We mould plastic components for pool brands and now want a finished product of our own to sell through the same brands.
It is a suction pool bottom cleaner for home pools, run by the filter pump that the owner already has.

1. Volume: 50,000 a year.
2. The pump draws 3.8 to 5 m³/h, with 0.3 bar of suction at the cleaner. Nothing electrical goes into the water.
3. It crosses the floor at 2.5 m a minute or more and sweeps a path at least 330 mm wide. No part is wider than 460 mm across its path, because of the brands' cartons.
4. It takes up sand, leaves and pebbles to 10 mm.
5. It works to 3 m deep, outdoors, in chlorinated water, and doesn't scratch or mark a vinyl liner.
6. Dropped in anyhow, it rights itself. It leaves walls and corners without help, and turns back from the water line.
7. Its free end takes the socket of standard 38 mm (1 1/2 inch) sectional hose: a male taper, 38.6 mm at its root, narrowing by 0.03 mm a mm over 35 mm. The hose must not wind up, so turning the cleaner against it takes no more than 0.15 N m.
8. It bears 100 N when hauled out by its hose or carried by hand, 100 N of sideways knocks on its rigid parts, and 10 N on whatever meets the wall.
9. Mass: 1.8 kg dry at most.
10. The owner changes the part that wears fastest by hand, without tools.
11. Cost: 12 euros ex works, without carton.
12. We run injection presses from 50 to 650 t, blow moulding, extrusion, plastic welding and a toolroom with milling and turning. Regular suppliers do rubber, springs, bearings, sheet metal, castings, bar, wire, small motors and electronics.

# The design

**What the pump offers**

At 5 m³/h and 0.3 bar the water brings 1.39 l/s x 30 kPa = 42 W; at 3.8 m³/h, 32 W. That would run a turbine with geared wheels. But a 10 mm pebble must pass its blades, and gears, shafts and seals eat into 12 euros. A rigid flap valve is cheaper, but its pivot works in sand.

I choose a soft tube that the flow sucks shut. Each time it closes, the moving water above it jerks the head along. Three pulses a second need 14 mm each for 2.5 m a minute; I aim at 17 mm, or 3 m a minute. For the pulses I allow suction peaks of 0.5 bar.

**A diaphragm that starts by itself**

A tube that rests round might never shut. At 3.8 m³/h a 25.5 mm bore sees 2.1 m/s, a dynamic pressure of only 2 kPa. So the waist rests nearly flat, 5 x 37 mm inside. Its 181 mm² give 5.8 m/s and 17 kPa. Its inner girth of 80 mm opens to a round bore of 80 / π = 25.5 mm.

It is TPE of 35 Shore A, 2.3 mm thick and 1.7 mm at the folds. Its inlet is buttoned into a 33 mm hole in an ABS plate, where a peak pulls with 0.05 x π x 16.5² = 43 N. A collar 44 mm across and 6 mm thick holds it. The outlet grips a barb on the inner pipe under a PP band.

The room round the diaphragm must share the hose's suction, or the waist stays shut. Fins keep the inner pipe's end off the outer tube, which leaves a 1.5 mm gap between them. The pipe's bore is 25.6 mm at both ends and 24 mm in the middle, so it doesn't choke toward its outlet.

**Holding to a liner and sweeping it**

A soft disc lies round the mouth. A pressure drop of just 1 mbar under its 186 mm radius would press it down with 11 N. It is TPU of 82 Shore A, 2.8 mm thick, with 45 upturned fingers, about 412 mm over their tips. A 2.5 mm runner under each finger keeps the water's way open.

The foot is TPU too, so only soft material rubs on the floor. Its sole has eight slots 11.5 mm high, 196 mm wide together: about 2250 mm², or 0.6 m/s at full flow. Slots of 10 mm would have nothing to spare for a 10 mm pebble. I allow 0.3 mm for moulding tolerance and 1 mm for wear of the sole, which leaves 11.5 - 0.3 - 1 = 10.2 mm. A lip 2 mm thick over the slots holds the disc, so groove and disc's middle lie above that. The disc turns in a groove of the foot with 1 mm of play on its diameter.

**Upright, and away from walls**

The mass limit rules out a heavy base, so I put little mass far out. A steel bar of 24 x 42 mm (19 cm³, 149 g) hangs 133 mm ahead of the disc's centre and 42 mm above the floor. A sealed float of some 74 cm³, with about 0.5 N of lift, sits 140 mm higher. On its side, the head feels about 0.5 N x 0.14 m = 0.07 N m. The bar would rust and stain a liner, so it is shut in a welded case.

A wheel of 320 mm turns freely on the hose, 283 mm ahead of the disc's centre. It meets any upright wall up to about 80 degrees off the head-on direction before the disc does, and rolls along it. The bare hose at the same place would do so only up to about 50 degrees.

**Barrel and shroud as two mouldings**

The barrel leans 50 degrees from the floor. It needs a core along its axis and slides for windows and thread. Float arm and weight bracket want a mould that parts on the middle plane. In one piece these pulls conflict, so an ABS shroud slides over an ABS barrel. A key clocks it and the nut clamps it. Valve and plate sit in an ABS sleeve that clicks into the barrel from below.

**A swivel without ball bearings**

Corrosion-proof bearings round a 40 mm tube would take too much of the price. The ABS outer tube instead turns in a PP seat and in the nut's mouth. Suction presses its end on an HDPE washer with 0.03 x π x 18.6² = 33 N. With a friction of 0.1 that drags by 0.06 N m, and by 0.10 N m at a 0.5 bar peak. Acetal would slide well, but chlorine embrittles it.

When the hose pulls, a second washer bears on sixteen ribs in the nut: 100 N on 16 x 1.4 x 5.1 mm is 0.9 MPa. A knock of 100 N near the tube's top bends it by about 9.3 N m at the lowest grip, for some 4 MPa. The barrel sees about the same at its windows.

**The hose joint**

A blown leader hose of LDPE softened with EVA floats and carries the wheel. Cuffs of the same material are spin welded to its ends. A plain taper may slip under 100 N, so the lower cuff has a ring 0.5 mm high that clicks into a groove on the outer tube. The upper end has the standard taper.

**Moulds for 50,000 a year**

Every plastic piece except the blown hose is injection moulded in its colour, without paint. To save tooling, the nut's thread is only 0.92 mm deep, so a PP nut can be pushed off its core instead of unscrewed. Disc, nut, washers and wheel use two-plate moulds. The barrel narrows by 0.034 mm a mm on its radius, which releases the long core. The ballast is sawn from round bar and zinc plated. Only two EPDM O-rings are bought: 45 x 2.5 mm seals the valve's sleeve, and 58 x 2 mm drags in the nut against loosening. There are no cables and no screws.

**Assembly and service**

Plate, inner pipe and band go on the diaphragm, and all of it into the sleeve. Float and weight case are closed through the shroud with solvent. The wheel goes on the hose before its cuffs. Then the barrel takes shroud, sleeve, O-rings, seat, washer, outer tube, second washer and nut. Foot, disc and hose follow.

To change the diaphragm, the owner takes off nut, tube and seat, reaches in through the mouth to fold the inlet's collar and push it up through the plate's hole, and draws the diaphragm up by the inner pipe.

**Check against the brief**

- Volume: met, with a repeatable process for each piece: at two minutes a shot, 50,000 take one cavity 1,670 hours. The disc's 900 cm² or so at 0.5 t/cm² need 450 of your 650 t.
- Pump: nothing is electrical. The pressure drop at 5 m³/h must be worked out against 0.3 bar; pulsing over the whole flow range is to be tested.
- Speed: to be tested; 3 m a minute is the aim.
- Width: met. It sweeps about 370 mm flat on the floor (330 asked), and measures about 412 mm over the fingers (460 allowed).
- Dirt: to be tested. The slots still clear 10.2 mm when worn by 1 mm, but a pebble must lift the soft disc's edge to reach them. Before foot and disc are released for tooling, they must be tried with 10 mm pebbles, and the disc's notches deepened if these stick. Beyond the mouth 22 mm is clear once the waist opens.
- Depth, chlorine and liner: upright, only soft TPU touches the floor. Its marks on vinyl, marks of the hard wheel on a lined wall, the seams of float and weight case at 3 m and ageing in sun and chlorine are to be tested.
- Righting, walls and water line: to be tested.
- Hose taper: met, with 38.6 mm at its root and 0.03 mm a mm over 35 mm. The owner's next section may have no ring, and then holds by its taper alone, which may not bear the haul. This is open: the brands must say whether they can supply a section with the ring.
- Hose twist: 0.06 to 0.10 N m calculated, 0.15 N m allowed; to be tested.
- Loads: to be tested. I estimate that the clicked joint holds 110 N at its loosest fit, a thin margin over 100 N; if it slips, the ring must be higher. Carried by the float's frame, the shroud bears an estimated 19 to 27 MPa; ABS yields at about 40 MPa. Sideways knocks on the weight's bracket and the float's frame must still be worked out. The wheel's spokes see about 10 MPa at 10 N.
- Mass: met, about 1.6 kg of 1.8 kg.
- Service: no step needs a tool, but folding the stout collar out and in by hand is to be tested. The diaphragm's folds stretch by an estimated 31 % or more at each pulse, so its life is to be tested, as is the collar's hold.
- Cost: not costed, which must be done before moulds are ordered. Plain swivel, stripped thread, sawn ballast and screwless joints serve it.

design.py (build123d, millimetres) builds the pieces and their assembly, and ends with product, the parts list, where each made piece names the folder of its shop programs. Its other words: bodies: what moves as one, the first standing still; joins: how the copies of a body hold; joints: a tree, each at 0 in the pose drawn; holds_by: the pair that keeps a setting, or hand, or load; flexible: thin and springy; rolls: how it runs on the floor; order: each copy with the way it comes from, and how far; show: about six seconds of the product at work; comes_out: pulls right out; along: threaded on before the wire is fixed; limbs: a latch, tab or flap that bends as part of its piece; yearly: how many are made in a year; spec: the ratings, loads, sizes and flows of such a product; lead: screwed in along its way. Part 1 of 2:

FILE: design.py
"""Suction pool bottom cleaner with a diaphragm valve, driven by the pool's filter pump."""
import math

from build123d import *


# Disc and foot are drawn on the floor. All other pieces are drawn along the tube: z runs up its axis
# from the middle of the flange, and x points down toward the weight. Side views are lists of (x, z), half sections of (r, z).
# The cleaner travels the way its tube leans, along the product's x.
LEAN = 50  # the tube's angle from the floor
AXIS_Z = 36  # height at which the tube's axis crosses the disc's
TUBE = Pos(0, 0, AXIS_Z) * Rot(0, 90 - LEAN, 0)
FLOOR = Plane(TUBE.inverse())  # the floor, as the pieces on the tube see it
DRAFT = 0.015  # mm a mm on walls along a mould's pull
PLAY = 0.3  # between mouldings that slide into each other
END_PLAY = 0.6  # at the end of a stack of mouldings

# Disc: TPU of 82 Shore A
DISC_SHEET, DISC_SLOPE = 2.8, 0.1087  # the slope lifts the disc's middle into the foot's groove
DISC_BORE_R, DISC_HUB_R, DISC_EDGE_R = 51.5, 58, 186
DISC_HUB_Z, DISC_LEAD = (DISC_EDGE_R - DISC_HUB_R) * DISC_SLOPE, 1  # the bore's upper edge is chamfered for the sole's ramps
DISC_PAD = 6  # each finger slides on a flat pad
RUNNER_HEIGHT, RUNNER_Z, RUNNER_RAMP = 2.5, 0.3, 12  # a runner under each finger keeps the water's way open where the sheet is sucked down
RUNNER_R, RUNNER_ROW_R, RUNNER_END_R = 110, 68, 177  # those beside the holes reach further in
DISC_ROWS, DISC_FINGERS = 9, 45
DISC_HOLES = [(91.5, 4), (107.5, 5.5), (124, 7.5), (141, 10)]  # radius, diameter
DISC_NOTCH = [(190, 10.8), (175, 7.4), (162, 4.3), (156, 0)]
FINGER_SOLE = [(184, 0.5), (192, 2), (199, 5.8), (207.5, 13.5)]
FINGER_LONG = [(200.5, 22.5), (194, 15), (186, 10.5), (172, 8.8), (150, 8.5), (124, 8.3)]
FINGER_SHORT = [(202, 18.5), (193, 11.8), (184, 8.8), (172, 6.8), (150, 5.8)]
FINGER_ROW = [(202.5, 18), (195, 11), (184, 7.4), (160, 7.8), (130, 9.6), (98, 10.8)]
FINGER_HALF, FINGER_TAPER, FINGER_DRAFT, FINGER_ROUND = 2.8, 0.012, 0.08, 2
DISC_TURN = -142

# Foot
BUMPER = [(-66.5, 26.5), (-26, 67.5), (26, 67.5), (73, 35)]  # half of the outline
BUMPER_Z, BUMPER_TOP, BUMPER_ROUND, BUMPER_WIDTH = 28, 41, 5, 13.5
FLANGE_Z, FLANGE_TOP, FLANGE_INSET = 34.5, 38.2, 9  # the body's flange lies 4.5 deep in a groove of the bumper
FLANGE_ROUND, FLANGE_LEAD = 6, 1.5  # its corners are round, and flange and lip have a lead-in
NECK_R = 57
FOOT_WALL, FOOT_RIBS, BUMPER_SKIN = 2.8, (10, 30, 50, 115, 140, 167), 3.2  # bumper and lugs are cored from below, and ribbed
GROOVE_R, GROOVE_Z, GROOVE_TOP = DISC_BORE_R - 0.5, 13.5, 17.3  # the disc's bearing
NECK_BORE_R, THROAT_R = NECK_R - FOOT_WALL, GROOVE_R - FOOT_WALL
LIP_R, LIP_Z, SOLE_R, SOLE_BORE_R = 56.7, 11.5, GROOVE_R, 46  # the sole enters the disc's bore, and its ramps stretch that by a tenth
SOLE_SLOTS, SOLE_SLOT, SOLE_WIDE_SLOT = 8, 22, 32  # as high as the lip, some 2250 mm2 in all; a 10 mm pebble still passes when the sole has worn by 1 mm
LUG_LENGTH, LUG_Y = 26, 67

# Body
CONE = 0.034  # barrel, thread, shroud and cartridge narrow by this much a mm; their radii are given at z = 0
BARREL_R = 40.2
BARREL_SEAT_R, BARREL_BORE_R = 39, 36.6
BARREL_START, SHROUD_Z, NUT_Z = -45, 45, 202
NECK_TOP, BODY_NECK_BORE_R = 219, 26.5
THREAD_R, THREAD_PITCH, THREAD_TURNS, THREAD_Z = 37, 4, 2, 208.5  # a moulded thread like a jar's, 60 across where it starts
THREAD_DEPTH, THREAD_CREST, THREAD_FLANK, THREAD_PLAY = 0.92, 0.9, 30, 0.15
LOCK_D, LOCK_CORD, LOCK_Z, LOCK_ROOM = 58, 2, 203.2, 1.7  # an O-ring under the thread drags in the nut, so that the pulses can't shake it loose
KEY_WIDTH, KEY_HEIGHT, KEY_LENGTH, KEY_TAPER = 3.6, 3, 30, 0.01  # clocks the shroud, in a covered keyway under the barrel
WINDOW = [(14, 15.4), (11, 21), (5, 26), (-3, 25), (-9.5, 15), (-12, 4), (-12.1, -2)]
WINDOW_LEDGE = (-6.7, -2)  # the sill's square end, on which the button catches
MOUTH_FLARE, MOUTH_Z = 0.7, -28  # leads the cartridge in
BUTTON_LEAD, BUTTON_LEAD_R = 3.2, 42  # a ramp under each window presses its button in: depth, half length of its oval

# Shroud with its wings, float arm and weight bracket
SHROUD_R, WALL, WEB, RIB = 41.6, 2.2, 2.6, 1.8
SHROUD_BORE_R = BARREL_SEAT_R + PLAY / 2
SHROUD_LIP, SHROUD_LIP_LENGTH, SHROUD_CROWN = 1.6, 7, 0.3
CREST_LENGTH, CREST_HALF, CREST_HEIGHT = 20, 7, 3.5
WING = [(-5.5, 110), (-6.3, 105), (-10, 80), (-13, 57), (-11, 46), (-4.5, 43.5), (1, 51), (5.5, 65), (16, 83), (28, 97), (29.5, 104), (21, 113),
        (12, 128), (8, 146), (6.6, 156), (5.9, 160.5), (3.9, 163), (1.9, 160.5), (1.2, 155.5), (-1, 140), (-4.7, 115)]
WING_BLEND = [(48, -15, 3), (60, -15.2, 12), (85, -11.8, 13), (112, -7.7, 9), (145, -2.7, 3)]  # along its upper flank: z, x of the flank, radius
WING_FACE = Plane(origin=(-5, 52, 41), z_dir=(0.42, 1, 0.1))
BRIM = [(-74, 155.3), (44, 201.5)]
BRIM_R, BRIM_THICK, BRIM_NECK_X = 38.3, 2.2, -65
FLOAT = [(-106, 91), (-109, 104), (-102, 123), (-90, 141), (-73, 154), (-61, 156), (-54, 149), (-53, 137), (-59, 122), (-70, 108), (-84, 96), (-97, 89.5)]
FRAME_CROWN = [(-116.5, 85.5), (-113.5, 103), (-105, 124), (-92, 143), (-74, 157), (-60, 159), (-51, 150), (-50, 137), (-56, 120), (-68, 105.5), (-83, 93), (-99, 85.5)]
FRAME_HALF, FRAME_EDGE, SHOULDER = 6.5, 0.8, 1.2  # float and weight overlap the edges of their openings by the shoulder
FRAME_WAIST, FRAME_LAND = (2.3, 2.4), 1.6  # the nose's flanks are hollow, so that it doesn't sink
# The arm's two flanges run on along the frame's legs and fade into them, so that the frame has no notch at its roots
ARM_TOP, ARM_TOP_HALF = [(-92, 138.5), (-84, 147.5), (-75, 155.5), (-64, 163), (-53, 170), (-42, 175.5), (-30, 180.5)], 6
ARM_UNDER, ARM_UNDER_HALF, ARM_WALL = [(-68, 110.5), (-58.5, 121.5), (-50.5, 135), (-44, 147), (-38, 158), (-31, 171)], 16, 2.6
ARM_FLARE_X = -51  # the lower flange stays between the float's shoulders up to here, and then widens
ARM_RIBS = [((-55, 163), (-62, 164), 9.5), ((-46, 166.5), (-52, 170), 15), ((-38, 170), (-42, 175), 20), ((-46, 166), (-52, 146), 17)]  # on the brim, on the spine, reach
BRACKET_FOOT = [(31, 101), (40, 97.5), (50, 93), (62, 86.5), (75, 78), (93, 70), (108, 73), (126, 85), (135, 99), (131, 115), (121, 134)]
BRACKET_SPINE = [(102, 158), (78, 179), (57, 194), (46, 200), (30, 200)]
BRACKET_FACE = Plane(origin=(96, 24, 90), z_dir=(0.075, 1, 0.15))
BRACKET_WAIST = [(28, 19.3), (45, 13), (62, 9), (95, 7.5)]  # the band narrows above the pocket: distance up the face from its origin, half width
BRACKET_HALF = 32
WEIGHT = [(124, 87.5), (108, 76), (94, 73.5), (80, 79), (71.3, 85), (70.5, 92.5), (81, 99.8), (95, 106), (110, 106), (124, 99)]
SHELF = [(34, 102.5), (48, 97.5), (72, 105), (96, 114), (122.5, 126)]
BRACKET_RECESS = [(122.5, 126.5), (118.5, 133.5), (100.3, 156.3), (76.5, 177), (55.8, 192), (45.5, 197.6), (28, 197.6)]
SHELF_CELLS = [[(51.5, 95), (67, 85.5), (68.5, 88), (63.5, 100.3), (52, 96.6)], [(69, 91.3), (79, 97), (75, 104), (65.3, 100.8)], [(80.5, 98), (92, 104), (89.8, 109.6), (76.8, 104.6)]]
OUTER_CELL = [(94.5, 103), (118, 92), [(129.8, 92), (132.5, 101.5), (128.8, 114.5), (124, 123.8)], (91.8, 110.3)]
WEB_EYE = [(51, 179), (69, 172), (82, 162), (86, 150), (80, 140), (69, 137), (54, 143), (43, 153), (39, 168), (43, 178)]
WEB_GAP = [(41, 102.5), (48, 100), (72, 107), (96, 116), (108, 121.5), (105, 128.5), (82, 126), (56, 123), (41, 121)]

# Float, weight and ballast
SHELL, SEAT_PLAY, TONGUE, TONGUE_PLAY, REBATE_WALL = 2.2, 0.2, 2, 0.15, 0.95
SHOULDER_PLAY = 0.3  # a side, so that the halves always close on their seam and not on the shroud
FLOAT_SHOULDER_Y, FLOAT_DOME = FRAME_HALF + SHOULDER_PLAY, 15.7
CAP_FACE, CAP_THICK, CRADLE_Y = BRACKET_FACE.offset(SHOULDER_PLAY), 1.5, 12
BALLAST_D, BALLAST_LENGTH, BALLAST_AT = 24, 42, (98.5, 0, 90)

# Cartridge
SLEEVE_R, SLEEVE_UPPER_R, SLEEVE_WALL, SLEEVE_WAIST = BARREL_BORE_R - PLAY + 0.1, 34.6, 2.2, 0.35
PLATE_Z, PLATE_THICK, PLATE_HOLE_R = 66, 3.5, 16.5
TAB_X, TAB_Z, TAB_WIDTH, TAB_ROOT, TAB_THICK, TAB_BARB, TAB_RAMP = 23, 49.5, 5, 7.4, 1.5, 0.75, 3  # four spring tabs hold the plate in the sleeve
CLIP_SIDES, CLIP_SLIT, CLIP_ARM, CLIP_NECK_Z, CLIP_ROOT, CLIP_TRAVEL = (-14, 16.5), 2, 11, 29, 60, 6.7
BUTTON_ROOT_Y, BUTTON_PROUD, BUTTON_GROOVES = 34.7, 0.3, [(-1, 8), (0, 13.5), (1, 19)]
BUTTON_HOLLOW, BUTTON_HOLLOW_R = [(10.6, 14), (8.3, 19.3), (3.8, 22.7), (-2.2, 22), (-7.2, 14.2), (-9.5, 4)], 38
NOSE_R, CORD, GLAND_Z = 22.5, 2.5, 215.3

# Diaphragm (TPE of 35 Shore A), band and inner pipe
DIAPHRAGM_COLLAR = 6  # the inlet's flange is a stout ring, which suction can't roll through the plate's hole
DIAPHRAGM_Z, DIAPHRAGM_TOP, DIAPHRAGM_WALL = PLATE_Z - PLATE_THICK - DIAPHRAGM_COLLAR, 200, 2.3
DIAPHRAGM_FLANGE_R, DIAPHRAGM_BEAD_R, DIAPHRAGM_SQUEEZE = 22, 19, 0.45  # squeezed by the plate's hole and by the band
# z, half thickness, half width, wall at the folds. The waist rests collapsed, 5 x 37 inside, so that the flow draws it shut; it opens to a round bore of 25
DIAPHRAGM_ROWS = [(68.5, 16.4, 16.6, 2.3), (82, 13.8, 17.4, 2.2), (106, 6.8, 19.6, 1.9), (126.5, 4.8, 20.3, 1.7), (147, 6.8, 20.1, 1.9), (170, 14.3, 18.2, 2.2), (183, 17.2, 17.4, 2.3)]
DIAPHRAGM_RIBS, DIAPHRAGM_RIB_PITCH, DIAPHRAGM_RIB = 5, 5, [(3, 147), (11, 153), (16.5, 178)]  # ribs keep the outlet end from collapsing
LIP_ROOTS, LIP_Z_MEET, LIP_X, LIP_HALF, LIP_RANGE = {"inlet": 76, "outlet": 177}, 126.5, 15, 12, [-12.5, 2.6]  # from a round bore to shut
BAND_Z, BAND_LENGTH, BAND_WALL = 191.5, 6, 2
PIPE_Z, PIPE_TOP, PIPE_R, PIPE_CONE, PIPE_BEAD = 186, 367, 15, 0.0035, 0.7
PIPE_BORE_R, PIPE_DRAFT, PIPE_WAIST_Z = 12.8, 0.009, (PIPE_Z + PIPE_TOP) / 2  # as wide at its outlet as at its inlet, so that no back pressure holds the diaphragm open
PIPE_WAIST_R = PIPE_BORE_R - PIPE_DRAFT * (PIPE_WAIST_Z - PIPE_Z)
PIPE_COLLAR_R, PIPE_COLLAR_Z, PIPE_FIN_R, PIPE_FIN_LENGTH = 16.6, 203.5, 15.1, 20
BAND_BORE_R = PIPE_R + DIAPHRAGM_WALL - DIAPHRAGM_SQUEEZE

# Swivel: the outer tube turns in the seat and in the nut's mouth, and its flange has end play under the nut
SEAT_Z, SEAT_WALL, SEAT_BORE_R, SEAT_FLANGE_R = 206.6, 2.4, 17.3, 28.2
SEAT_RIBS, SEAT_RIB_R, SEAT_RIB_Z = 6, PIPE_FIN_R + 0.2, PIPE_COLLAR_Z + 0.5
WASHER_THICK, SWIVEL_PLAY, SWIVEL_END_PLAY = 1.5, 0.25, 1
WASHER_Z = SEAT_Z + SEAT_WALL  # suction presses the tube's end on the thrust washer with 33 N, for 0.06 N m of drag
WASHER_FLAT = 0.6  # on its edge, keeps the gate's scar off the seat
TUBE_Z, TUBE_FLANGE_Z = WASHER_Z + WASHER_THICK, NECK_TOP + SEAT_WALL + SWIVEL_END_PLAY

# Hose ends: the push-fit taper of sectional 38 mm (1 1/2 inch) cleaner hose, on the outer tube and on both cuffs
CUFF_Z, CUFF_R, CUFF_CONE, CUFF_LENGTH = 373, 19.3, 0.015, 35
CUFF_GRIP = 0.03
# From the mouth, height: the cuff's ring clicks into a groove, holds while the cleaner is hauled out, and is twisted off by hand
CUFF_RING = [(1.2, 0), (2, 0.5), (3.2, 0.5), (5.2, 0)]

# Outer tube and nut
TUBE_R, TUBE_UPPER_R, TUBE_STEP_Z, TUBE_TOP = 20, 19.6, 326, CUFF_Z + CUFF_LENGTH
TUBE_BORE_R, TUBE_CONE, TUBE_WAIST_Z, TUBE_FLANGE_R, TUBE_FLANGE = 17.6, 0.011, PIPE_TOP + 3, 27.5, 2.6
TUBE_LAND_R, TUBE_LAND_Z, TUBE_LAND = 21.4, 265, 5.5  # the journal that runs in the nut's mouth
NUT_WASHER_Z = TUBE_FLANGE_Z + TUBE_FLANGE  # this washer bears when the hose pulls
GRIP_Z, GRIP_COUNT, GRIP_PITCH, GRIP_DEPTH, GRIP_R = 309, 3, 16.5, 1.1, 24
GRIP_END = 271.5
TUBE_TURN = -20
NUT = [(34.7, NUT_Z), (33.2, 221), (30.3, 246), (27.4, 260), (23.4, 271)]
NUT_WALL, NUT_FLUTES, FLUTE_DEPTH, FLUTE_Z, FLUTE_SHARE = 3, 16, 0.9, 206, 0.62
NUT_BORE_R = TUBE_LAND_R + SWIVEL_PLAY
NUT_RIBS, NUT_RIB_R, NUT_RIB_Z = NUT_FLUTES, 22.4, NUT_WASHER_Z + WASHER_THICK + SWIVEL_END_PLAY

# Its polyethylene floats, and at 150 MPa the ribs bear 1 bar of suction
HOSE_BORE_R, HOSE_WALL, HOSE_CREST, HOSE_ROOT = 19, 1.2, 1.9, 1.1
HOSE_RIBS_Z, HOSE_RIBS = 411, 45
HOSE_STUB = 5  # the plain ends, on which the cuffs are welded
HOSE_PITCH = 2 * (HOSE_CREST + HOSE_ROOT)
HOSE_R = HOSE_BORE_R + HOSE_WALL + HOSE_CREST + HOSE_ROOT
HOSE_Z, HOSE_TOP = HOSE_RIBS_Z - HOSE_STUB, HOSE_RIBS_Z + HOSE_RIBS * HOSE_PITCH + HOSE_STUB
FEMALE_CUFF = [(23.2, CUFF_Z), (24.3, 394), (22.6, HOSE_RIBS_Z)]
MALE_CUFF_R, MALE_CUFF_WALL, MALE_CUFF_Z = 23.6, 2.4, HOSE_TOP + 3  # its shoulder

# Deflector
HUB_R, HUB_Z, HUB_TOP, HUB_GAP = 26.2, 424, 467, 68
HUB_LIP_R, HUB_LIP = 30, 5  # the edges of the gap are turned out: radius, degrees
HUB_BEAD_Z, HUB_BEAD, HUB_PLAY = HOSE_RIBS_Z + 5 * HOSE_PITCH, 1.3, 0.5  # the bead runs in a groove of the hose
BOWL = [(24.5, 443), (42, 444), (68, 450), (97, 460), (124, 467), (142, 463), (153, 454.5), (159.5, 440.5)]  # middle of the spokes' sheet
BOWL_SHEET, RIM_TOP, SPOKES, SPOKE_RIB = 2.6, (156.5, 448.5), 3, 3.6
SPOKE = [(16, 11), (24, 8), (34, 6.3), (48, 6), (70, 6), (100, 6.3), (117, 8), (131, 14), (142, 26), (147, 41), (145, 58), (138, 80)]  # radius, half width
SPOKE_UNDER = [(24.5, 433), (31, 435.3), (42, 436.8), (68, 442), (97, 451.5), (124, 458), (141, 452.5), (157, 442)]
SPOKE_OVER = [(24.5, 452), (32, 449.8), (45, 450.5), (68, 457.5), (90, 463), (115, 464.5)]
DEFLECTOR_TURN = 127

BOTTOM = (Align.CENTER, Align.CENTER, Align.MIN)


def cone(radius, z):
    """The point at z of a half section that narrows like the barrel."""
    return radius - CONE * z, z


def disc_under(r):
    return (DISC_EDGE_R - r) * DISC_SLOPE


def pipe_r(z):
    return PIPE_R - PIPE_CONE * (z - PIPE_Z)


def tube_bore(z):
    return TUBE_BORE_R - TUBE_CONE * (z - TUBE_Z)


def cuff_line(mouth, length, less=0):
    """The hose ends' taper with its groove in half section, so far up from a cuff's mouth; a female cuff is so much tighter."""
    return [(CUFF_R - CUFF_CONE * up - deep - less, mouth + up) for up, deep in [(0, 0), *CUFF_RING, (length, 0)]]


def male_end(mouth):
    """A male end in half section, from its root to its chamfered tip."""
    line = cuff_line(mouth, CUFF_LENGTH - 2)
    return [*line, (line[-1][0] - 0.7, mouth + CUFF_LENGTH)]


def side(y):
    """The plane of a side view at y."""
    return Plane.XZ.offset(-y)


def figure(*runs, on=Plane.XZ):
    """A closed sketch: a point is a corner, and a list of points a smooth curve through them."""
    runs = [run if isinstance(run, list) else [run] for run in runs]
    with BuildSketch(on) as drawn:
        with BuildLine():
            for run, following in zip(runs, runs[1:] + runs[:1]):
                if len(run) > 1:
                    Spline(run)
                Line(run[-1], following[0])
        make_face()
    return drawn.sketch


def shifted(points, by, closed=False):
    """The points of a curve, moved to its right."""
    curve = Edge.make_spline([Vector(p) for p in points], periodic=closed)
    count = 2 * len(points)
    spots = [k / (count - (not closed)) for k in range(count)]
    places = [(curve.position_at(t), curve.tangent_at(t)) for t in spots]
    return [(p.X + by * way.Y, p.Y - by * way.X) for p, way in places]


def oval(points, by, y, size=1.0):
    """A smooth closed side view at y, grown all round by so much, and scaled about its middle."""
    turn = sum(a[0] * b[1] - a[1] * b[0] for a, b in zip(points, points[1:] + points[:1]))
    middle = sum((Vector(p) for p in points), Vector()) / len(points)
    curve = Edge.make_spline([Vector(p) for p in points], periodic=True)
    count, normal = 4 * len(points), Vector(0, 0, math.copysign(1, turn))
    spots = [curve.position_at(k / count) + curve.tangent_at(k / count).cross(normal) * by for k in range(count)]
    line = Edge.make_spline([middle + (p - middle) * size for p in spots], periodic=True, parameters=list(range(len(spots) + 1)))
    return side(y) * Face(Wire([line]))


def across(points, by, reach, draft):
    """Three sections of an oval for a loft across the middle plane, smaller at both ends by the draft."""
    return [oval(points, by - draft * abs(y), y) for y in (-reach, 0, reach)]


def scaled(runs, factor, y):
    """The figure of these runs at y, scaled about its middle: the draft of a plump outline."""
    points = [Vector(p) for run in runs for p in (run if isinstance(run, list) else [run])]
    middle = sum(points, Vector()) / len(points)
    move = lambda p: tuple(middle + (Vector(p) - middle) * factor)[:2]
    return figure(*([move(p) for p in run] if isinstance(run, list) else move(run) for run in runs), on=side(y))


def strip(path, thick, y):
    """A band along a path of the side view, at y."""
    if len(path) > 2:
        return figure(shifted(path, thick / 2), shifted(path, -thick / 2)[::-1], on=side(y))
    a, b = (Vector(p) for p in path)
    half = (b - a).normalized().cross(Vector(0, 0, thick / 2))
    return figure(*((p.X, p.Y) for p in (a + half, b + half, b - half, a - half)), on=side(y))


def wall(path, thick, reach, tip=None):
    """Three sections of a drafted wall across the middle plane; with a shorter path at its tips it is a gusset."""
    return [strip(tip or path, thick, -reach), strip(path, thick + 2 * DRAFT * reach, 0), strip(tip or path, thick, reach)]


def opposite(face):
    """The plane that mirrors this one in the middle plane."""
    return Plane(origin=(face.origin.X, -face.origin.Y, face.origin.Z), z_dir=(face.z_dir.X, -face.z_dir.Y, face.z_dir.Z))


def octagon(inset, on, corner=0):
    with BuildSketch(on) as outline:
        Polygon(*[(x, -y) for x, y in BUMPER], *BUMPER[::-1], align=None)
        if inset:
            offset(amount=-inset, kind=Kind.INTERSECTION)
        if corner:
            fillet(outline.vertices(), corner)
    return outline.sketch


def finger(back, runner_r):
    """One hooked finger of the disc, with the rib that runs in from it and the runner under it."""
    root, full, knee = back[-1][0], runner_r + RUNNER_RAMP, DISC_EDGE_R - (RUNNER_HEIGHT + RUNNER_Z) / DISC_SLOPE
    with BuildPart() as hook:
        extrude(figure((root, disc_under(root) + 0.5), FINGER_SOLE, back), amount=2 * FINGER_HALF, both=True)
        fillet(hook.edges().filter_by(Axis.Y).sort_by(Axis.X)[-2:], FINGER_ROUND)
        flank = Plane(origin=(DISC_EDGE_R, FINGER_HALF, 0), z_dir=(-FINGER_TAPER, 1, FINGER_DRAFT))
        split(bisect_by=flank, keep=Keep.BOTTOM)
        split(bisect_by=opposite(flank), keep=Keep.BOTTOM)
        extrude(figure((runner_r, disc_under(runner_r) + 1), (full, disc_under(full) - RUNNER_HEIGHT), (knee, RUNNER_Z), (RUNNER_END_R, RUNNER_Z),
                       (RUNNER_END_R, disc_under(RUNNER_END_R) + 1)), amount=RIB / 2, both=True)
    return hook.part


def make_disc():
    pitch, row = 360 / DISC_FINGERS, 360 / DISC_ROWS
    hub_top = DISC_HUB_Z + DISC_SHEET
    with BuildPart() as disc:
        revolve(figure((DISC_BORE_R, DISC_HUB_Z), (DISC_HUB_R, DISC_HUB_Z),
                       (DISC_EDGE_R - 2 * DISC_PAD, disc_under(DISC_EDGE_R - 2 * DISC_PAD)), (DISC_EDGE_R - DISC_PAD, 0), (DISC_EDGE_R, 0),
                       (DISC_EDGE_R, DISC_SHEET), (DISC_HUB_R, hub_top), (DISC_BORE_R + DISC_LEAD, hub_top), (DISC_BORE_R, hub_top - DISC_LEAD)), Axis.Z)
        notch = figure(DISC_NOTCH + [(r, -half) for r, half in DISC_NOTCH[-2::-1]], on=Plane.XY)
        with BuildSketch(Plane.XY.offset(-1)):
            with PolarLocations(0, DISC_FINGERS):
                add(notch)
            for radius, diameter in DISC_HOLES:
                with PolarLocations(radius, DISC_ROWS):
                    Circle(diameter / 2)
        extrude(amount=hub_top + 2, mode=Mode.SUBTRACT)
        for back, runner_r, places in ((FINGER_ROW, RUNNER_ROW_R, (-0.5, 0.5)), (FINGER_SHORT, RUNNER_R, (-1.5, 1.5)), (FINGER_LONG, RUNNER_R, (2.5,))):
            hook = finger(back, runner_r)
            with Locations(*[Rot(0, 0, k * row + place * pitch) for k in range(DISC_ROWS) for place in places]):
                add(hook)
    return disc.part


def make_foot():
    step_z, lip = GROOVE_TOP + FOOT_WALL, Plane.XY.offset(FLANGE_TOP)
    lugs = [figure((0, way * NECK_BORE_R), (LUG_LENGTH, way * THROAT_R), (LUG_LENGTH, way * LUG_Y), (0, way * LUG_Y), on=Plane.XY.offset(GROOVE_TOP)) for way in (1, -1)]
    with BuildPart() as hollow:
        extrude(octagon(BUMPER_SKIN, Plane.XY.offset(GROOVE_TOP), 2), amount=BUMPER_TOP - GROOVE_TOP - FOOT_WALL - 1)
        extrude(octagon(FLANGE_INSET - FOOT_WALL, Plane.XY.offset(FLANGE_Z - FOOT_WALL), FLANGE_ROUND + FOOT_WALL), amount=BUMPER_TOP, mode=Mode.SUBTRACT)
        Cylinder(NECK_R, FLANGE_Z, align=BOTTOM, mode=Mode.SUBTRACT)
        with Locations((FOOT_WALL / 2, 0), (LUG_LENGTH - FOOT_WALL / 2, 0)):
            Box(FOOT_WALL, 2 * LUG_Y, BUMPER_TOP, align=BOTTOM, mode=Mode.SUBTRACT)
        with Locations(*[Rot(0, 0, way * turn) for turn in FOOT_RIBS for way in (1, -1)]):
            Box(2 * NECK_R, RIB, BUMPER_TOP, align=(Align.MIN, Align.CENTER, Align.MIN), mode=Mode.SUBTRACT)
    with BuildPart() as foot:
        extrude(octagon(0, Plane.XY.offset(BUMPER_Z)), amount=BUMPER_TOP - BUMPER_Z)
        fillet(foot.edges().filter_by(Plane.XY), BUMPER_ROUND)
        # A lug on each side keeps the disc from riding up
        for lug in lugs:
            extrude(lug, amount=BUMPER_Z + BUMPER_ROUND - GROOVE_TOP, dir=(0, 0, 1))
        revolve(figure((0, 0), (SOLE_R, 0), (LIP_R, LIP_Z + 0.7), (LIP_R, GROOVE_Z), (GROOVE_R, GROOVE_Z),
                       (GROOVE_R, GROOVE_TOP), (NECK_R, GROOVE_TOP), (NECK_R, BUMPER_Z + 1), (0, BUMPER_Z + 1)), Axis.Z)
        revolve(figure((0, 0), (SOLE_BORE_R, 0), (THROAT_R + 1.8, LIP_Z - 1), (THROAT_R, GROOVE_Z), (THROAT_R + 0.3, step_z - 0.3),
                       (NECK_BORE_R - 0.3, step_z), (NECK_BORE_R, FLANGE_Z + 1), (0, FLANGE_Z + 1)), Axis.Z, mode=Mode.SUBTRACT)
        add(hollow.part, mode=Mode.SUBTRACT)
        extrude(octagon(FLANGE_INSET, Plane.XY.offset(FLANGE_Z), FLANGE_ROUND), amount=FLANGE_TOP - FLANGE_Z, mode=Mode.SUBTRACT)
        loft([octagon(BUMPER_WIDTH, lip, 2), octagon(BUMPER_WIDTH, Plane.XY.offset(BUMPER_TOP - FLANGE_LEAD), 2),
              octagon(BUMPER_WIDTH - FLANGE_LEAD, Plane.XY.offset(BUMPER_TOP), 2 + FLANGE_LEAD)], ruled=True, mode=Mode.SUBTRACT)
        # Water and dirt come in through the sole's slots, the widest at the front and the rear
        for k in range(SOLE_SLOTS):
            half = (SOLE_SLOT if k % (SOLE_SLOTS // 2) else SOLE_WIDE_SLOT) / 2
            slot = figure((-half - 0.5, 0), (half + 0.5, 0), (half, LIP_Z), (-half, LIP_Z), on=Plane.YZ.rotated((0, 0, k * 360 / SOLE_SLOTS)))
            extrude(slot, amount=NECK_R, mode=Mode.SUBTRACT)
    return foot.part


def key_sections(more, end=0):
    """The key on the barrel, or its keyway so much larger and longer, in two sections for a loft."""
    sections = []
    for z in (SHROUD_Z - 20, SHROUD_Z + KEY_LENGTH + end):
        root, top, half = cone(BARREL_BORE_R + 1, z)[0], cone(BARREL_SEAT_R + KEY_HEIGHT + 2 * more, z)[0], KEY_WIDTH / 2 + more - KEY_TAPER * (z - SHROUD_Z)
        sections.append(figure((root, -half), (top, -half), (top, half), (root, half), on=Plane.XY.offset(z)))
    return sections


def thread(crest, way, z):
    """A right-hand ridge that starts at this height, with its root outside (way 1) or inside (way -1) of its crest."""
    depth = THREAD_DEPTH + 0.4
    root, half = crest + way * depth, THREAD_CREST / 2 + depth * math.tan(math.radians(THREAD_FLANK))
    section = figure(cone(crest, z - THREAD_CREST / 2), cone(root, z - half), cone(root, z + half), cone(crest, z + THREAD_CREST / 2))
    with BuildPart() as ridge:
        with BuildLine() as path:
            Helix(THREAD_PITCH, THREAD_PITCH * THREAD_TURNS, cone(crest, z)[0], center=(0, 0, z), cone_angle=-math.degrees(CONE))
        sweep(section, path.line, is_frenet=True)
    return ridge.part


def button_leads():
    """Sections of the oval funnel in the flange, which cuts a ramp into each side of the mouth."""
    sections = []
    for z, half in ((FLANGE_Z, BARREL_BORE_R + BUTTON_LEAD), (FLANGE_TOP, BARREL_BORE_R - PLAY)):
        with BuildSketch(FLOOR.offset(z)) as section:
            with Locations(((z - AXIS_Z) / math.tan(math.radians(LEAN)), 0)):
                Ellipse(BUTTON_LEAD_R, half)
        sections.append(section.sketch)
    return sections


def make_body():
    root_r = THREAD_R - THREAD_DEPTH
    with BuildPart() as flange:
        extrude(octagon(FLANGE_INSET, FLOOR.offset(FLANGE_Z), FLANGE_ROUND), amount=FLANGE_TOP - FLANGE_Z)
        chamfer(flange.faces().sort_by(Axis(FLOOR.origin, FLOOR.z_dir))[0].edges(), FLANGE_LEAD)
    with BuildPart() as body:
        revolve(figure((0, BARREL_START), cone(BARREL_R, BARREL_START), cone(BARREL_R, SHROUD_Z), cone(BARREL_SEAT_R, SHROUD_Z), cone(BARREL_SEAT_R, NUT_Z - 1),
                       cone(root_r + LOCK_ROOM - PLAY, NUT_Z), cone(root_r + LOCK_ROOM - PLAY, LOCK_Z - 0.2), cone(root_r, LOCK_Z), cone(root_r, NECK_TOP - 0.6),
                       cone(root_r - 0.6, NECK_TOP), (0, NECK_TOP)), Axis.Z)
        add(thread(THREAD_R, -1, THREAD_Z))
        loft(key_sections(0), ruled=True)
        split(bisect_by=FLOOR.offset(FLANGE_Z + 2 * FLANGE_LEAD), keep=Keep.TOP)
        add(flange.part)
        revolve(figure((0, BARREL_START), cone(BARREL_BORE_R + MOUTH_FLARE, BARREL_START), cone(BARREL_BORE_R + MOUTH_FLARE, MOUTH_Z - 2),
                       cone(BARREL_BORE_R, MOUTH_Z), cone(BARREL_BORE_R, NUT_Z - 5), (BODY_NECK_BORE_R + 0.2, NUT_Z - 2),
                       (BODY_NECK_BORE_R, NECK_TOP), (0, NECK_TOP)), Axis.Z, mode=Mode.SUBTRACT)
        loft(button_leads(), ruled=True, mode=Mode.SUBTRACT)
        # The windows that the cartridge's buttons catch in
        for way in (1, -1):
            extrude(figure(WINDOW, WINDOW_LEDGE, on=side(way * 30)), amount=15, dir=(0, way, 0), mode=Mode.SUBTRACT)
    return body.part


def wing_blend(way):
    """Sections of the cove between the shroud and one wing's upper flank."""
    sections = []
    for z, x, r in WING_BLEND:
        tube = cone(SHROUD_R, z)[0]
        centre = Vector(x - r, way * math.sqrt((tube + r) ** 2 - (x - r) ** 2))
        foot, head = centre * (tube - 0.2) / (tube + r), centre + Vector(r + 0.3, 0)
        middle = centre + ((foot + head) / 2 - centre).normalized() * (r + 0.1)
        root = way * math.sqrt((tube - 1) ** 2 - x ** 2)
        sections.append(figure([(p.X, p.Y) for p in (foot, middle, head)], (x + 1.5, head.Y), (x + 1.5, root), tuple(foot * (tube - 1) / tube)[:2], on=Plane.XY.offset(z)))
    return sections


def shroud_wings():
    with BuildPart() as hollow:
        for way in (1, -1):
            loft([oval(WING, -0.55, way * 22), oval(WING, 0.1, way * 60)], ruled=True)
    with BuildPart() as wings:
        loft(across(WING, WALL + 1.6, 58, 2.2 * DRAFT), ruled=True)
        for way in (1, -1):
            loft(wing_blend(way))
        split(bisect_by=WING_FACE, keep=Keep.BOTTOM)
        split(bisect_by=opposite(WING_FACE), keep=Keep.BOTTOM)
        add(hollow.part, mode=Mode.SUBTRACT)
    return wings.part


def shroud_arm():
    """The slanted brim round the shroud, and the ribbed arm that grows from it and ends in the float's frame. The cleaner is carried by it."""
    with BuildPart() as strut:
        loft(wall(ARM_UNDER, ARM_WALL, ARM_UNDER_HALF), ruled=True)
        plan = [(ARM_UNDER[0][0] - 2, FRAME_HALF - 0.6), (ARM_FLARE_X, FRAME_HALF - 0.3), (ARM_UNDER[-1][0] + 2, ARM_UNDER_HALF - 0.5)]
        extrude(figure(*plan, *((x, -y) for x, y in plan[::-1]), on=Plane.XY), amount=NUT_Z, both=True, mode=Mode.INTERSECT)
    with BuildPart() as arm:
        loft(wall(BRIM, BRIM_THICK, BRIM_R + 1), ruled=True)
        with BuildSketch(Plane.XY.offset(BRIM[0][1] - 5)):
            Circle(BRIM_R)
            bearing = math.atan2(FRAME_HALF, BRIM_NECK_X) - math.acos(BRIM_R / math.hypot(FRAME_HALF, BRIM_NECK_X))
            plan = [(BRIM[0][0], FRAME_HALF - 1.5), (BRIM_NECK_X, FRAME_HALF - 0.3), (BRIM_R * math.cos(bearing), BRIM_R * math.sin(bearing))]
            Polygon(*((x, -y) for x, y in plan), *plan[::-1], align=None)
        extrude(amount=60, mode=Mode.INTERSECT)
        flank = [(FLOAT, FRAME_EDGE, FRAME_HALF), (FLOAT, *FRAME_WAIST), (FRAME_CROWN, 0, FRAME_LAND / 2)]
        loft([oval(line, by, -y) for line, by, y in flank] + [oval(line, by, y) for line, by, y in flank[::-1]], ruled=True)
        loft(wall(ARM_TOP, RIB, ARM_TOP_HALF), ruled=True)
        add(strut.part)
        extrude(figure(*ARM_TOP, *ARM_UNDER[::-1]), amount=WEB / 2, both=True)
        for foot, head, reach in ARM_RIBS:
            tip = tuple(Vector(foot) + (Vector(head) - Vector(foot)).normalized() * 0.8)[:2]
            loft(wall([foot, head], RIB - 0.4, reach, [foot, tip]), ruled=True)
        loft(across(FLOAT, -SHOULDER, FRAME_HALF + 4, -DRAFT), ruled=True, mode=Mode.SUBTRACT)
    return arm.part


def shroud_bracket():
    """A pierced web in a band, with the weight's pocket under a ribbed shelf at its foot."""
    outline = [BRACKET_FOOT + BRACKET_SPINE]
    slope = Vector(BRACKET_FACE.z_dir.X, 0, BRACKET_FACE.z_dir.Z)
    end_view = Plane(origin=(BRACKET_FACE.origin.X, 0, BRACKET_FACE.origin.Z), x_dir=slope, z_dir=slope.cross(Vector(0, 1, 0)))
    face = [(up, BRACKET_FACE.origin.Y - up * slope.length / BRACKET_FACE.z_dir.Y) for up in (-40, BRACKET_WAIST[0][0] - 2)]
    with BuildPart() as cells:
        for way in (1, -1):
            for cell, least in [(cell, 0.85) for cell in SHELF_CELLS] + [(OUTER_CELL, 0.95)]:
                loft([scaled(cell, least, way * WEB / 2), scaled(cell, 1.03, way * BRACKET_HALF)], ruled=True)
        loft(across(WEIGHT, WALL - SHOULDER + 0.2, BRACKET_HALF + 1, DRAFT), ruled=True, mode=Mode.SUBTRACT)
    with BuildPart() as bracket:
        loft([scaled(outline, 0.987, -BRACKET_HALF), scaled(outline, 1.003, 0), scaled(outline, 0.987, BRACKET_HALF)], ruled=True)
        flank = face[1:] + BRACKET_WAIST[1:]
        extrude(figure(face[0], flank, [(up, -half) for up, half in flank[::-1]], (face[0][0], -face[0][1]), on=end_view), amount=150, both=True, mode=Mode.INTERSECT)
        for way in (1, -1):
            recess = [*SHELF[:1], SHELF[1:], BRACKET_RECESS, (22, 150)]
            loft([scaled(recess, 0.995, way * WEB / 2), scaled(recess, 1.011, way * BRACKET_HALF)], ruled=True, mode=Mode.SUBTRACT)
        add(cells.part, mode=Mode.SUBTRACT)
        loft(across(WEIGHT, -SHOULDER, BRACKET_HALF, -DRAFT), ruled=True, mode=Mode.SUBTRACT)
        extrude(oval(WEB_EYE, 0, 0), amount=WEB, both=True, mode=Mode.SUBTRACT)
        extrude(figure(*WEB_GAP), amount=WEB, both=True, mode=Mode.SUBTRACT)
    return bracket.part


def shroud_bore(beyond=0):
    """Half section of the room for the barrel."""
    return figure((0, 20 - beyond), cone(BARREL_R + PLAY, 20 - beyond), cone(BARREL_R + PLAY, SHROUD_Z), cone(SHROUD_BORE_R, SHROUD_Z),
                  cone(SHROUD_BORE_R, NUT_Z + 5 + beyond), (0, NUT_Z + 5 + beyond))


def make_shroud():
    lip = cone(SHROUD_R, SHROUD_Z)[0]
    with BuildPart() as shroud:
        revolve(figure((0, SHROUD_Z), [(lip, SHROUD_Z), (lip + SHROUD_LIP, SHROUD_Z + 2), cone(SHROUD_R, SHROUD_Z + SHROUD_LIP_LENGTH)],
                       [cone(SHROUD_R, SHROUD_Z + SHROUD_LIP_LENGTH + 1), cone(SHROUD_R + SHROUD_CROWN, (SHROUD_Z + NUT_Z) / 2), cone(SHROUD_R, NUT_Z)], (0, NUT_Z)), Axis.Z)
        crest = [figure((-r + 2, -half), (-r + 2, half), (-r - height, 0), on=Plane.XY.offset(z))
                 for (r, z), half, height in ((cone(SHROUD_R, SHROUD_Z + 1), CREST_HALF, 0.3), (cone(SHROUD_R, SHROUD_Z + 4), CREST_HALF, CREST_HEIGHT),
                                              (cone(SHROUD_R, SHROUD_Z + CREST_LENGTH), 1, -0.3))]
        loft(crest, ruled=True)
        cover = [figure((r - 1, -KEY_WIDTH - 3), (r + height - 0.4, -KEY_WIDTH), (r + height, 0), (r + height - 0.4, KEY_WIDTH), (r - 1, KEY_WIDTH + 3), on=Plane.XY.offset(z))
                 for (r, z), height in ((cone(SHROUD_R, SHROUD_Z), KEY_HEIGHT), (cone(SHROUD_R, SHROUD_Z + KEY_LENGTH + 2), KEY_HEIGHT), (cone(SHROUD_R, SHROUD_Z + KEY_LENGTH + 8), -0.3))]
        loft(cover, ruled=True)
        add(shroud_wings())
        add(shroud_arm())
        add(shroud_bracket())
        revolve(shroud_bore(), Axis.Z, mode=Mode.SUBTRACT)
        loft(key_sections(0.1, 1), ruled=True, mode=Mode.SUBTRACT)
    return shroud.part


def float_dome(way, less):
    """Sections of a float half's dome from its shoulder to its top: outside, or so much further in."""
    angles = [math.radians(a) for a in (0, 18, 36, 54, 70, 84)]
    return [oval(FLOAT, 0.2 - less, way * (FLOAT_SHOULDER_Y + (FLOAT_DOME - min(less, SHELL)) * math.sin(a)), math.cos(a)) for a in angles]


def tongue(outline, way):
    """Sections of the tapered lip on a right half (way 1), or of the wider and deeper rebate in a left one, that locates the two for welding."""
    face = -SHOULDER - SEAT_PLAY - REBATE_WALL - (way > 0) * TONGUE_PLAY
    return [oval(outline, face, 0.5), oval(outline, face - 0.06, -TONGUE - (way < 0) * PLAY)]


def float_half(way):
    waist, shoulder = -SHOULDER - SEAT_PLAY, way * FLOAT_SHOULDER_Y
    with BuildPart() as half:
        loft([oval(FLOAT, waist, 0), oval(FLOAT, waist + DRAFT * FLOAT_SHOULDER_Y, shoulder)], ruled=True)
        loft(float_dome(way, 0))
        loft(tongue(FLOAT, way), ruled=True, mode=Mode.ADD if way > 0 else Mode.SUBTRACT)
        loft([oval(FLOAT, waist - SHELL + 0.1, -way * (TONGUE + 1)), oval(FLOAT, waist - SHELL, shoulder)], ruled=True, mode=Mode.SUBTRACT)
        loft(float_dome(way, 0.2 - waist + SHELL), mode=Mode.SUBTRACT)
    return half.part


def make_float_right():
    return float_half(1)


def make_float_left():
    return float_half(-1)

def weight_case(way):
    waist = -SHOULDER - SEAT_PLAY
    face = CAP_FACE if way > 0 else opposite(CAP_FACE)
    # Crossed ribs cradle the ballast's end
    x, _, z = BALLAST_AT
    with BuildPart() as cradle:
        for path in ([(x - 2 * BALLAST_D, z), (x + 2 * BALLAST_D, z)], [(x, z - BALLAST_D), (x, z + BALLAST_D)]):
            loft([strip(path, RIB - 0.7, way * CRADLE_Y), strip(path, RIB - 0.2, way * BRACKET_HALF)], ruled=True)
        with Locations(Plane(origin=BALLAST_AT, z_dir=(0, way, 0))):
            Cone(BALLAST_D / 2 + PLAY + 0.2, BALLAST_D / 2 + PLAY - 0.05, (BALLAST_LENGTH + END_PLAY) / 2, align=BOTTOM, mode=Mode.SUBTRACT)
    with BuildPart() as hollow:
        loft([oval(WEIGHT, waist - SHELL + 0.1, -way * (TONGUE + 1)), oval(WEIGHT, waist - SHELL - 0.25, way * BRACKET_HALF)], ruled=True)
        split(bisect_by=face.offset(CAP_THICK - SHELL), keep=Keep.BOTTOM)
        add(cradle.part, mode=Mode.SUBTRACT)
    with BuildPart() as cap:
        extrude(oval(WEIGHT, 0.3, 0), amount=BRACKET_HALF, dir=(0, way, 0))
        split(bisect_by=face, keep=Keep.TOP)
        split(bisect_by=face.offset(CAP_THICK), keep=Keep.BOTTOM)
    with BuildPart() as case:
        loft([oval(WEIGHT, waist, 0), oval(WEIGHT, waist + DRAFT * BRACKET_HALF, way * BRACKET_HALF)], ruled=True)
        split(bisect_by=face.offset(CAP_THICK / 2), keep=Keep.BOTTOM)
        add(cap.part)
        loft(tongue(WEIGHT, way), ruled=True, mode=Mode.ADD if way > 0 else Mode.SUBTRACT)
        add(hollow.part, mode=Mode.SUBTRACT)
    return case.part


def make_weight_case_right():
    return weight_case(1)


def make_weight_case_left():
    return weight_case(-1)


def make_ballast():
    with BuildPart() as ballast:
        Cylinder(BALLAST_D / 2, BALLAST_LENGTH)
    return ballast.part


def button(y):
    """A button's outline at y: it rests on the window's ledge, and draws back from sill and arch toward its face, so that it swings in clear of them."""
    (x0, z0), out = WINDOW_LEDGE, abs(y) - BUTTON_ROOT_Y
    size = 0.965 - 0.005 * out
    move = lambda x, z: (x0 + (x - x0) * (size - 0.01), z0 + (z - z0) * size + 0.1 + 0.11 * out)
    return figure([move(*p) for p in WINDOW], move(x0, z0), on=side(y))


def waisted(radius, top):
    """The sleeve's lower part in half section: it is drawn in at the middle, and bears in the barrel at its ends."""
    return [cone(radius, BARREL_START), cone(radius - SLEEVE_WAIST, (BARREL_START + top) / 2), cone(radius, top)]


def button_hollows():
    """The room behind both buttons, open toward the mouth."""
    with BuildPart() as hollows:
        extrude(figure(BUTTON_HOLLOW, (BUTTON_HOLLOW[-1][0] - 1, BARREL_START), (BUTTON_HOLLOW[0][0] + 1, BARREL_START)), amount=2 * BARREL_R, both=True)
        revolve(figure((0, BARREL_START), cone(BUTTON_HOLLOW_R, BARREL_START), cone(BUTTON_HOLLOW_R, CLIP_ROOT), (0, CLIP_ROOT)), Axis.Z, mode=Mode.INTERSECT)
    return hollows.part


def sleeve_slits():
    with BuildPart() as slits:
        # The inlet plate's barbs catch in four slots
        with Locations(*[(way * TAB_X, 0, TAB_Z - PLAY) for way in (1, -1)]):
            Box(TAB_WIDTH + 1, 2 * BARREL_R, TAB_RAMP + 2 * PLAY, align=BOTTOM)
        # Two slits free each button, and widen above it to leave a slim spring arm
        for x, way in zip(CLIP_SIDES, (-1, 1)):
            outer, inner, arm = x + way * CLIP_SLIT / 2, x - way * CLIP_SLIT / 2, way * CLIP_ARM / 2
            with BuildSketch(Plane.XZ) as slit:
                add(figure((outer, BARREL_START), (outer, CLIP_ROOT), (arm, CLIP_ROOT), (arm, CLIP_NECK_Z), (inner, CLIP_NECK_Z - 8), (inner, BARREL_START), on=Plane.XY))
                fillet(slit.vertices().group_by(Axis.Y)[-1], 2)
            extrude(amount=BARREL_R, both=True)
    return slits.part


def make_cartridge_sleeve():
    neck_r, top = BODY_NECK_BORE_R - PLAY, NECK_TOP - END_PLAY
    with BuildPart() as buttons:
        for way in (1, -1):
            loft([button(way * 30), button(way * 45)], ruled=True)
        revolve(figure((0, -20), cone(BARREL_R + BUTTON_PROUD, -20), cone(BARREL_R + BUTTON_PROUD, 20), cone(BARREL_R - 1.5, 27), (0, 27)), Axis.Z, mode=Mode.INTERSECT)
        for way in (1, -1):
            for x, z in BUTTON_GROOVES:
                with Locations(Pos(x, way * (BARREL_R + 0.6), z) * Rot(0, -15, 0) * Rot(45, 0, 0)):
                    Box(17, 2.6, 2.6, mode=Mode.SUBTRACT)
    with BuildPart() as sleeve:
        revolve(figure((0, BARREL_START), waisted(SLEEVE_R, PLATE_Z + 1), cone(SLEEVE_UPPER_R, PLATE_Z + 4), cone(SLEEVE_UPPER_R, NUT_Z - 4),
                       (neck_r + 0.2, NUT_Z - 2.5), (neck_r, top - 0.5), (neck_r - 0.5, top), (0, top)), Axis.Z)
        add(buttons.part)
        split(bisect_by=FLOOR.offset(FLANGE_Z), keep=Keep.TOP)
        revolve(figure((0, BARREL_START), waisted(SLEEVE_R - SLEEVE_WALL, PLATE_Z), cone(SLEEVE_UPPER_R - SLEEVE_WALL, PLATE_Z),
                       cone(SLEEVE_UPPER_R - SLEEVE_WALL, NUT_Z - 7), (NOSE_R + 0.6, NUT_Z - 2),
                       (NOSE_R + 0.2, GLAND_Z), (NOSE_R + 0.8 * CORD, GLAND_Z), (NOSE_R + 0.8 * CORD, top - 0.5),
                       (NOSE_R + 0.8 * CORD + 0.3, top), (0, top)), Axis.Z, mode=Mode.SUBTRACT)
        add(button_hollows(), mode=Mode.SUBTRACT)
        add(sleeve_slits(), mode=Mode.SUBTRACT)
    return sleeve.part


def plate_edge():
    """The outer face of the inlet plate and its tabs in half section, from the tabs' ends up."""
    rim = SLEEVE_R - SLEEVE_WALL - PLAY / 2
    return [cone(rim - SLEEVE_WAIST / 2, TAB_Z), cone(rim, PLATE_Z - PLATE_THICK), cone(rim, PLATE_Z - 0.5)]


def tab_sides(lower, upper):
    """Two slabs across the plate, so wide at the tabs' ends and at their roots."""
    sides = [figure((x - lower / 2, TAB_Z), (x + lower / 2, TAB_Z), (x + upper / 2, PLATE_Z), (x - upper / 2, PLATE_Z)) for x in (-TAB_X, TAB_X)]
    return extrude(sides[0] + sides[1], amount=2 * BARREL_R, both=True, mode=Mode.PRIVATE)


def make_inlet_plate():
    (end_r, _), (root_r, under), (top_r, top) = plate_edge()
    with BuildPart() as tabs:
        revolve(figure((end_r - TAB_THICK + 0.2, TAB_Z), (end_r, TAB_Z), (root_r, under), (root_r - TAB_THICK - 0.8, under), (root_r - TAB_THICK, under - 1)), Axis.Z)
        add(tab_sides(TAB_WIDTH, TAB_ROOT), mode=Mode.INTERSECT)
    with BuildPart() as barbs:
        revolve(figure((end_r - 0.5, TAB_Z), (end_r + TAB_BARB, TAB_Z), (end_r + TAB_BARB, TAB_Z + 0.5), (end_r - 0.2, TAB_Z + TAB_RAMP), (end_r - 0.5, TAB_Z + TAB_RAMP)), Axis.Z)
        add(tab_sides(TAB_WIDTH - 0.2, TAB_WIDTH - 0.8), mode=Mode.INTERSECT)
    with BuildPart() as plate:
        revolve(figure((PLATE_HOLE_R, PLATE_Z), (PLATE_HOLE_R + 0.1, under), (root_r, under), (top_r, top), (top_r - 0.5, PLATE_Z)), Axis.Z)
        add(tabs.part)
        add(barbs.part)
    return plate.part


def diaphragm_sections(share):
    """Sections of the diaphragm's skin: outside (0), inside (1), or so far through its wall."""
    sections = []
    for z, thick, wide, fold in DIAPHRAGM_ROWS:
        with BuildSketch(Plane.XY.offset(z)) as section:
            SlotOverall(2 * (wide - share * fold), 2 * (thick - share * DIAPHRAGM_WALL), rotation=90)
        sections.append(section.sketch)
    return sections


def make_diaphragm():
    start, end = DIAPHRAGM_ROWS[0][0], DIAPHRAGM_ROWS[-1][0]
    bore, neck, socket = PLATE_HOLE_R - DIAPHRAGM_WALL, PLATE_HOLE_R + DIAPHRAGM_SQUEEZE, PIPE_R + DIAPHRAGM_WALL
    with BuildPart() as rib:
        extrude(figure(*DIAPHRAGM_RIB, *[(-x, z) for x, z in DIAPHRAGM_RIB[::-1]]), amount=RIB / 2, both=True)
    with BuildPart() as diaphragm:
        loft(diaphragm_sections(0))
        with Locations(*[(0, (k - (DIAPHRAGM_RIBS - 1) / 2) * DIAPHRAGM_RIB_PITCH) for k in range(DIAPHRAGM_RIBS)]):
            add(rib.part)
        loft(diaphragm_sections(1), mode=Mode.SUBTRACT)
        # The inlet is buttoned into the plate
        revolve(figure((bore + 2, DIAPHRAGM_Z), (DIAPHRAGM_FLANGE_R, DIAPHRAGM_Z + 0.6), (DIAPHRAGM_FLANGE_R, PLATE_Z - PLATE_THICK), (neck, PLATE_Z - PLATE_THICK),
                       (neck, PLATE_Z), (DIAPHRAGM_BEAD_R, PLATE_Z), (DIAPHRAGM_BEAD_R, PLATE_Z + 1), (PLATE_HOLE_R + 0.3, start + 0.3), (bore - 0.2, start + 0.3),
                       (bore - 0.2, DIAPHRAGM_Z + 2)), Axis.Z)
        # The outlet takes the pipe's bead, and has a seat for the band behind it
        revolve(figure((PIPE_R - 0.3, end - 0.3), (socket + 0.3, end - 0.3), (socket + 0.8, BAND_Z), (socket, BAND_Z), (socket, BAND_Z + BAND_LENGTH),
                       (socket + 0.3, BAND_Z + BAND_LENGTH), (socket - 0.8, DIAPHRAGM_TOP), (pipe_r(DIAPHRAGM_TOP), DIAPHRAGM_TOP), *pipe_bead()[::-1],
                       (PIPE_R - 1, PIPE_Z)), Axis.Z)
    return diaphragm.part


def make_retaining_band():
    with BuildPart() as band:
        with Locations((0, 0, BAND_Z)):
            Cylinder(BAND_BORE_R + BAND_WALL, BAND_LENGTH, align=BOTTOM)
            Cone(BAND_BORE_R + 0.05, BAND_BORE_R - 0.05, BAND_LENGTH, align=BOTTOM, mode=Mode.SUBTRACT)
        chamfer(band.edges().filter_by(GeomType.CIRCLE), 0.3)
    return band.part


def pipe_bead():
    """The barb on the inner pipe's lower end, from below."""
    return [(PIPE_R - 0.3, PIPE_Z), (PIPE_R + PIPE_BEAD, PIPE_Z + 2), (PIPE_R + PIPE_BEAD, PIPE_Z + 4.5), (pipe_r(PIPE_Z + 4.5), PIPE_Z + 4.6)]


def make_inner_pipe():
    root = pipe_r(PIPE_TOP) - 0.8
    collar = [(pipe_r(DIAPHRAGM_TOP + 0.5), DIAPHRAGM_TOP + 0.5), (PIPE_COLLAR_R, PIPE_COLLAR_Z - 2), (PIPE_COLLAR_R, PIPE_COLLAR_Z), (pipe_r(PIPE_COLLAR_Z), PIPE_COLLAR_Z)]
    with BuildPart() as fin:
        extrude(figure((root, PIPE_TOP - PIPE_FIN_LENGTH), (PIPE_FIN_R, PIPE_TOP - PIPE_FIN_LENGTH / 2), (PIPE_FIN_R, PIPE_TOP - 3), (root, PIPE_TOP)), amount=RIB / 2, both=True)
    with BuildPart() as pipe:
        # The collar leads the pipe's thrust into the swivel's seat, which stands still
        revolve(figure((PIPE_BORE_R, PIPE_Z), *pipe_bead(), *collar, (pipe_r(PIPE_TOP), PIPE_TOP), (PIPE_BORE_R, PIPE_TOP), (PIPE_WAIST_R, PIPE_WAIST_Z)), Axis.Z)
        # The fins keep its end off the outer tube's wall, so that suction reaches the room round the diaphragm
        with PolarLocations(0, 4):
            add(fin.part)
    return pipe.part


def make_o_ring():
    with BuildPart() as ring:
        Torus(NOSE_R + CORD / 2, CORD / 2)
    return ring.part


def make_locking_ring():
    with BuildPart() as ring:
        Torus((LOCK_D + LOCK_CORD) / 2, LOCK_CORD / 2)
    return ring.part


def make_outer_tube():
    washer_top, waist = NUT_WASHER_Z + WASHER_THICK, tube_bore(TUBE_WAIST_Z)
    with BuildPart() as scallops:
        for k in range(GRIP_COUNT):
            z = GRIP_Z - k * GRIP_PITCH
            end = max(z - GRIP_PITCH + 2, GRIP_END)
            revolve(figure((GRIP_R, z - 0.6), (GRIP_R + 3, z + 1.2), (GRIP_R + 3, end), (GRIP_R + GRIP_DEPTH + 0.1, end)), Axis.Z, 120)
    with BuildPart() as tube:
        revolve(figure((TUBE_BORE_R, TUBE_Z), (TUBE_R - 0.5, TUBE_Z), (TUBE_R - 0.1, TUBE_Z + 1), (TUBE_R, TUBE_FLANGE_Z), (TUBE_FLANGE_R, TUBE_FLANGE_Z), (TUBE_FLANGE_R, NUT_WASHER_Z - 0.12),
                       (TUBE_LAND_R, NUT_WASHER_Z), (TUBE_LAND_R, washer_top), (TUBE_R, washer_top + 3), (TUBE_R, TUBE_LAND_Z - 2), (TUBE_LAND_R, TUBE_LAND_Z),
                       (TUBE_LAND_R, TUBE_LAND_Z + TUBE_LAND - 1), (TUBE_R, TUBE_LAND_Z + TUBE_LAND), (TUBE_R, TUBE_STEP_Z - 8), (TUBE_UPPER_R, TUBE_STEP_Z - 0.5),
                       (TUBE_R, TUBE_STEP_Z), (TUBE_UPPER_R, CUFF_Z - 3), *male_end(CUFF_Z), (waist + 0.6, TUBE_TOP), (waist, TUBE_WAIST_Z)), Axis.Z)
        with Locations(*[Rot(0, 0, turn) * Pos(TUBE_R - GRIP_DEPTH - GRIP_R, 0, 0) * Rot(0, 0, -60) for turn in (90, -90)]):
            add(scallops.part, mode=Mode.SUBTRACT)
    return tube.part


def make_nut():
    bottom, top, bore, seat = NUT[0][1], NUT[-1][1], THREAD_R + THREAD_PLAY, THREAD_R - THREAD_DEPTH + LOCK_ROOM
    skin = Edge.make_spline([Vector(p) for p in NUT])
    with BuildPart() as flute:
        sections = []
        for p in (skin.position_at(t) for t in ((FLUTE_Z - bottom) / skin.length, 0.28, 0.52, 0.76, 1)):
            half, depth = FLUTE_SHARE * math.pi * p.X / NUT_FLUTES, FLUTE_DEPTH * min(1, (top - p.Y) / 14) + 0.05
            floor = p.X - depth
            sections.append(figure([(floor * math.cos(a), floor * math.sin(a)) for a in ((0.6 - half) / p.X, 0, (half - 0.6) / p.X)],
                                   (p.X + 0.6, half + 1), (p.X + 0.6, -half - 1), on=Plane.XY.offset(p.Y + 0.1)))
        loft(sections)
    inside = [cone(bore, NECK_TOP), (NUT[2][0] - NUT_WALL, NUT[2][1]), (NUT[3][0] - NUT_WALL, NUT[3][1] - 1), (NUT_BORE_R + 0.07, top - TUBE_LAND)]
    with BuildPart() as rib:
        extrude(figure((NUT_RIB_R, NUT_RIB_Z), (inside[0][0] + 0.8, NUT_RIB_Z), (NUT[2][0] - 2, NUT[2][1]), (NUT[3][0] - 2, NUT[3][1]), (NUT_BORE_R + 0.2, top - TUBE_LAND)), amount=RIB, both=True)
        flank = Plane(origin=(0, 0.7, NUT_RIB_Z), z_dir=(0, 1, -0.01))
        split(bisect_by=flank, keep=Keep.BOTTOM)
        split(bisect_by=opposite(flank), keep=Keep.BOTTOM)
    with BuildPart() as nut:
        revolve(figure(cone(bore, LOCK_Z + LOCK_CORD + END_PLAY), cone(seat, LOCK_Z + LOCK_CORD + 0.2), cone(seat, bottom + 0.9), cone(seat + 0.6, bottom), NUT,
                       (NUT_BORE_R, top), inside[::-1]), Axis.Z)
        # Done up, the ridge bears on the underside of the body's, and the nut's mouth clamps the shroud on its seat
        add(thread(bore - THREAD_DEPTH, 1, THREAD_Z - THREAD_CREST - (THREAD_DEPTH - THREAD_PLAY) * math.tan(math.radians(THREAD_FLANK)) - 0.03))
        with PolarLocations(0, NUT_FLUTES):
            add(flute.part, mode=Mode.SUBTRACT)
        # The ribs' lower ends stand over the washer on the outer tube's flange, and keep the tube in
        with PolarLocations(0, NUT_RIBS, start_angle=180 / NUT_FLUTES):
            add(rib.part)
    return nut.part
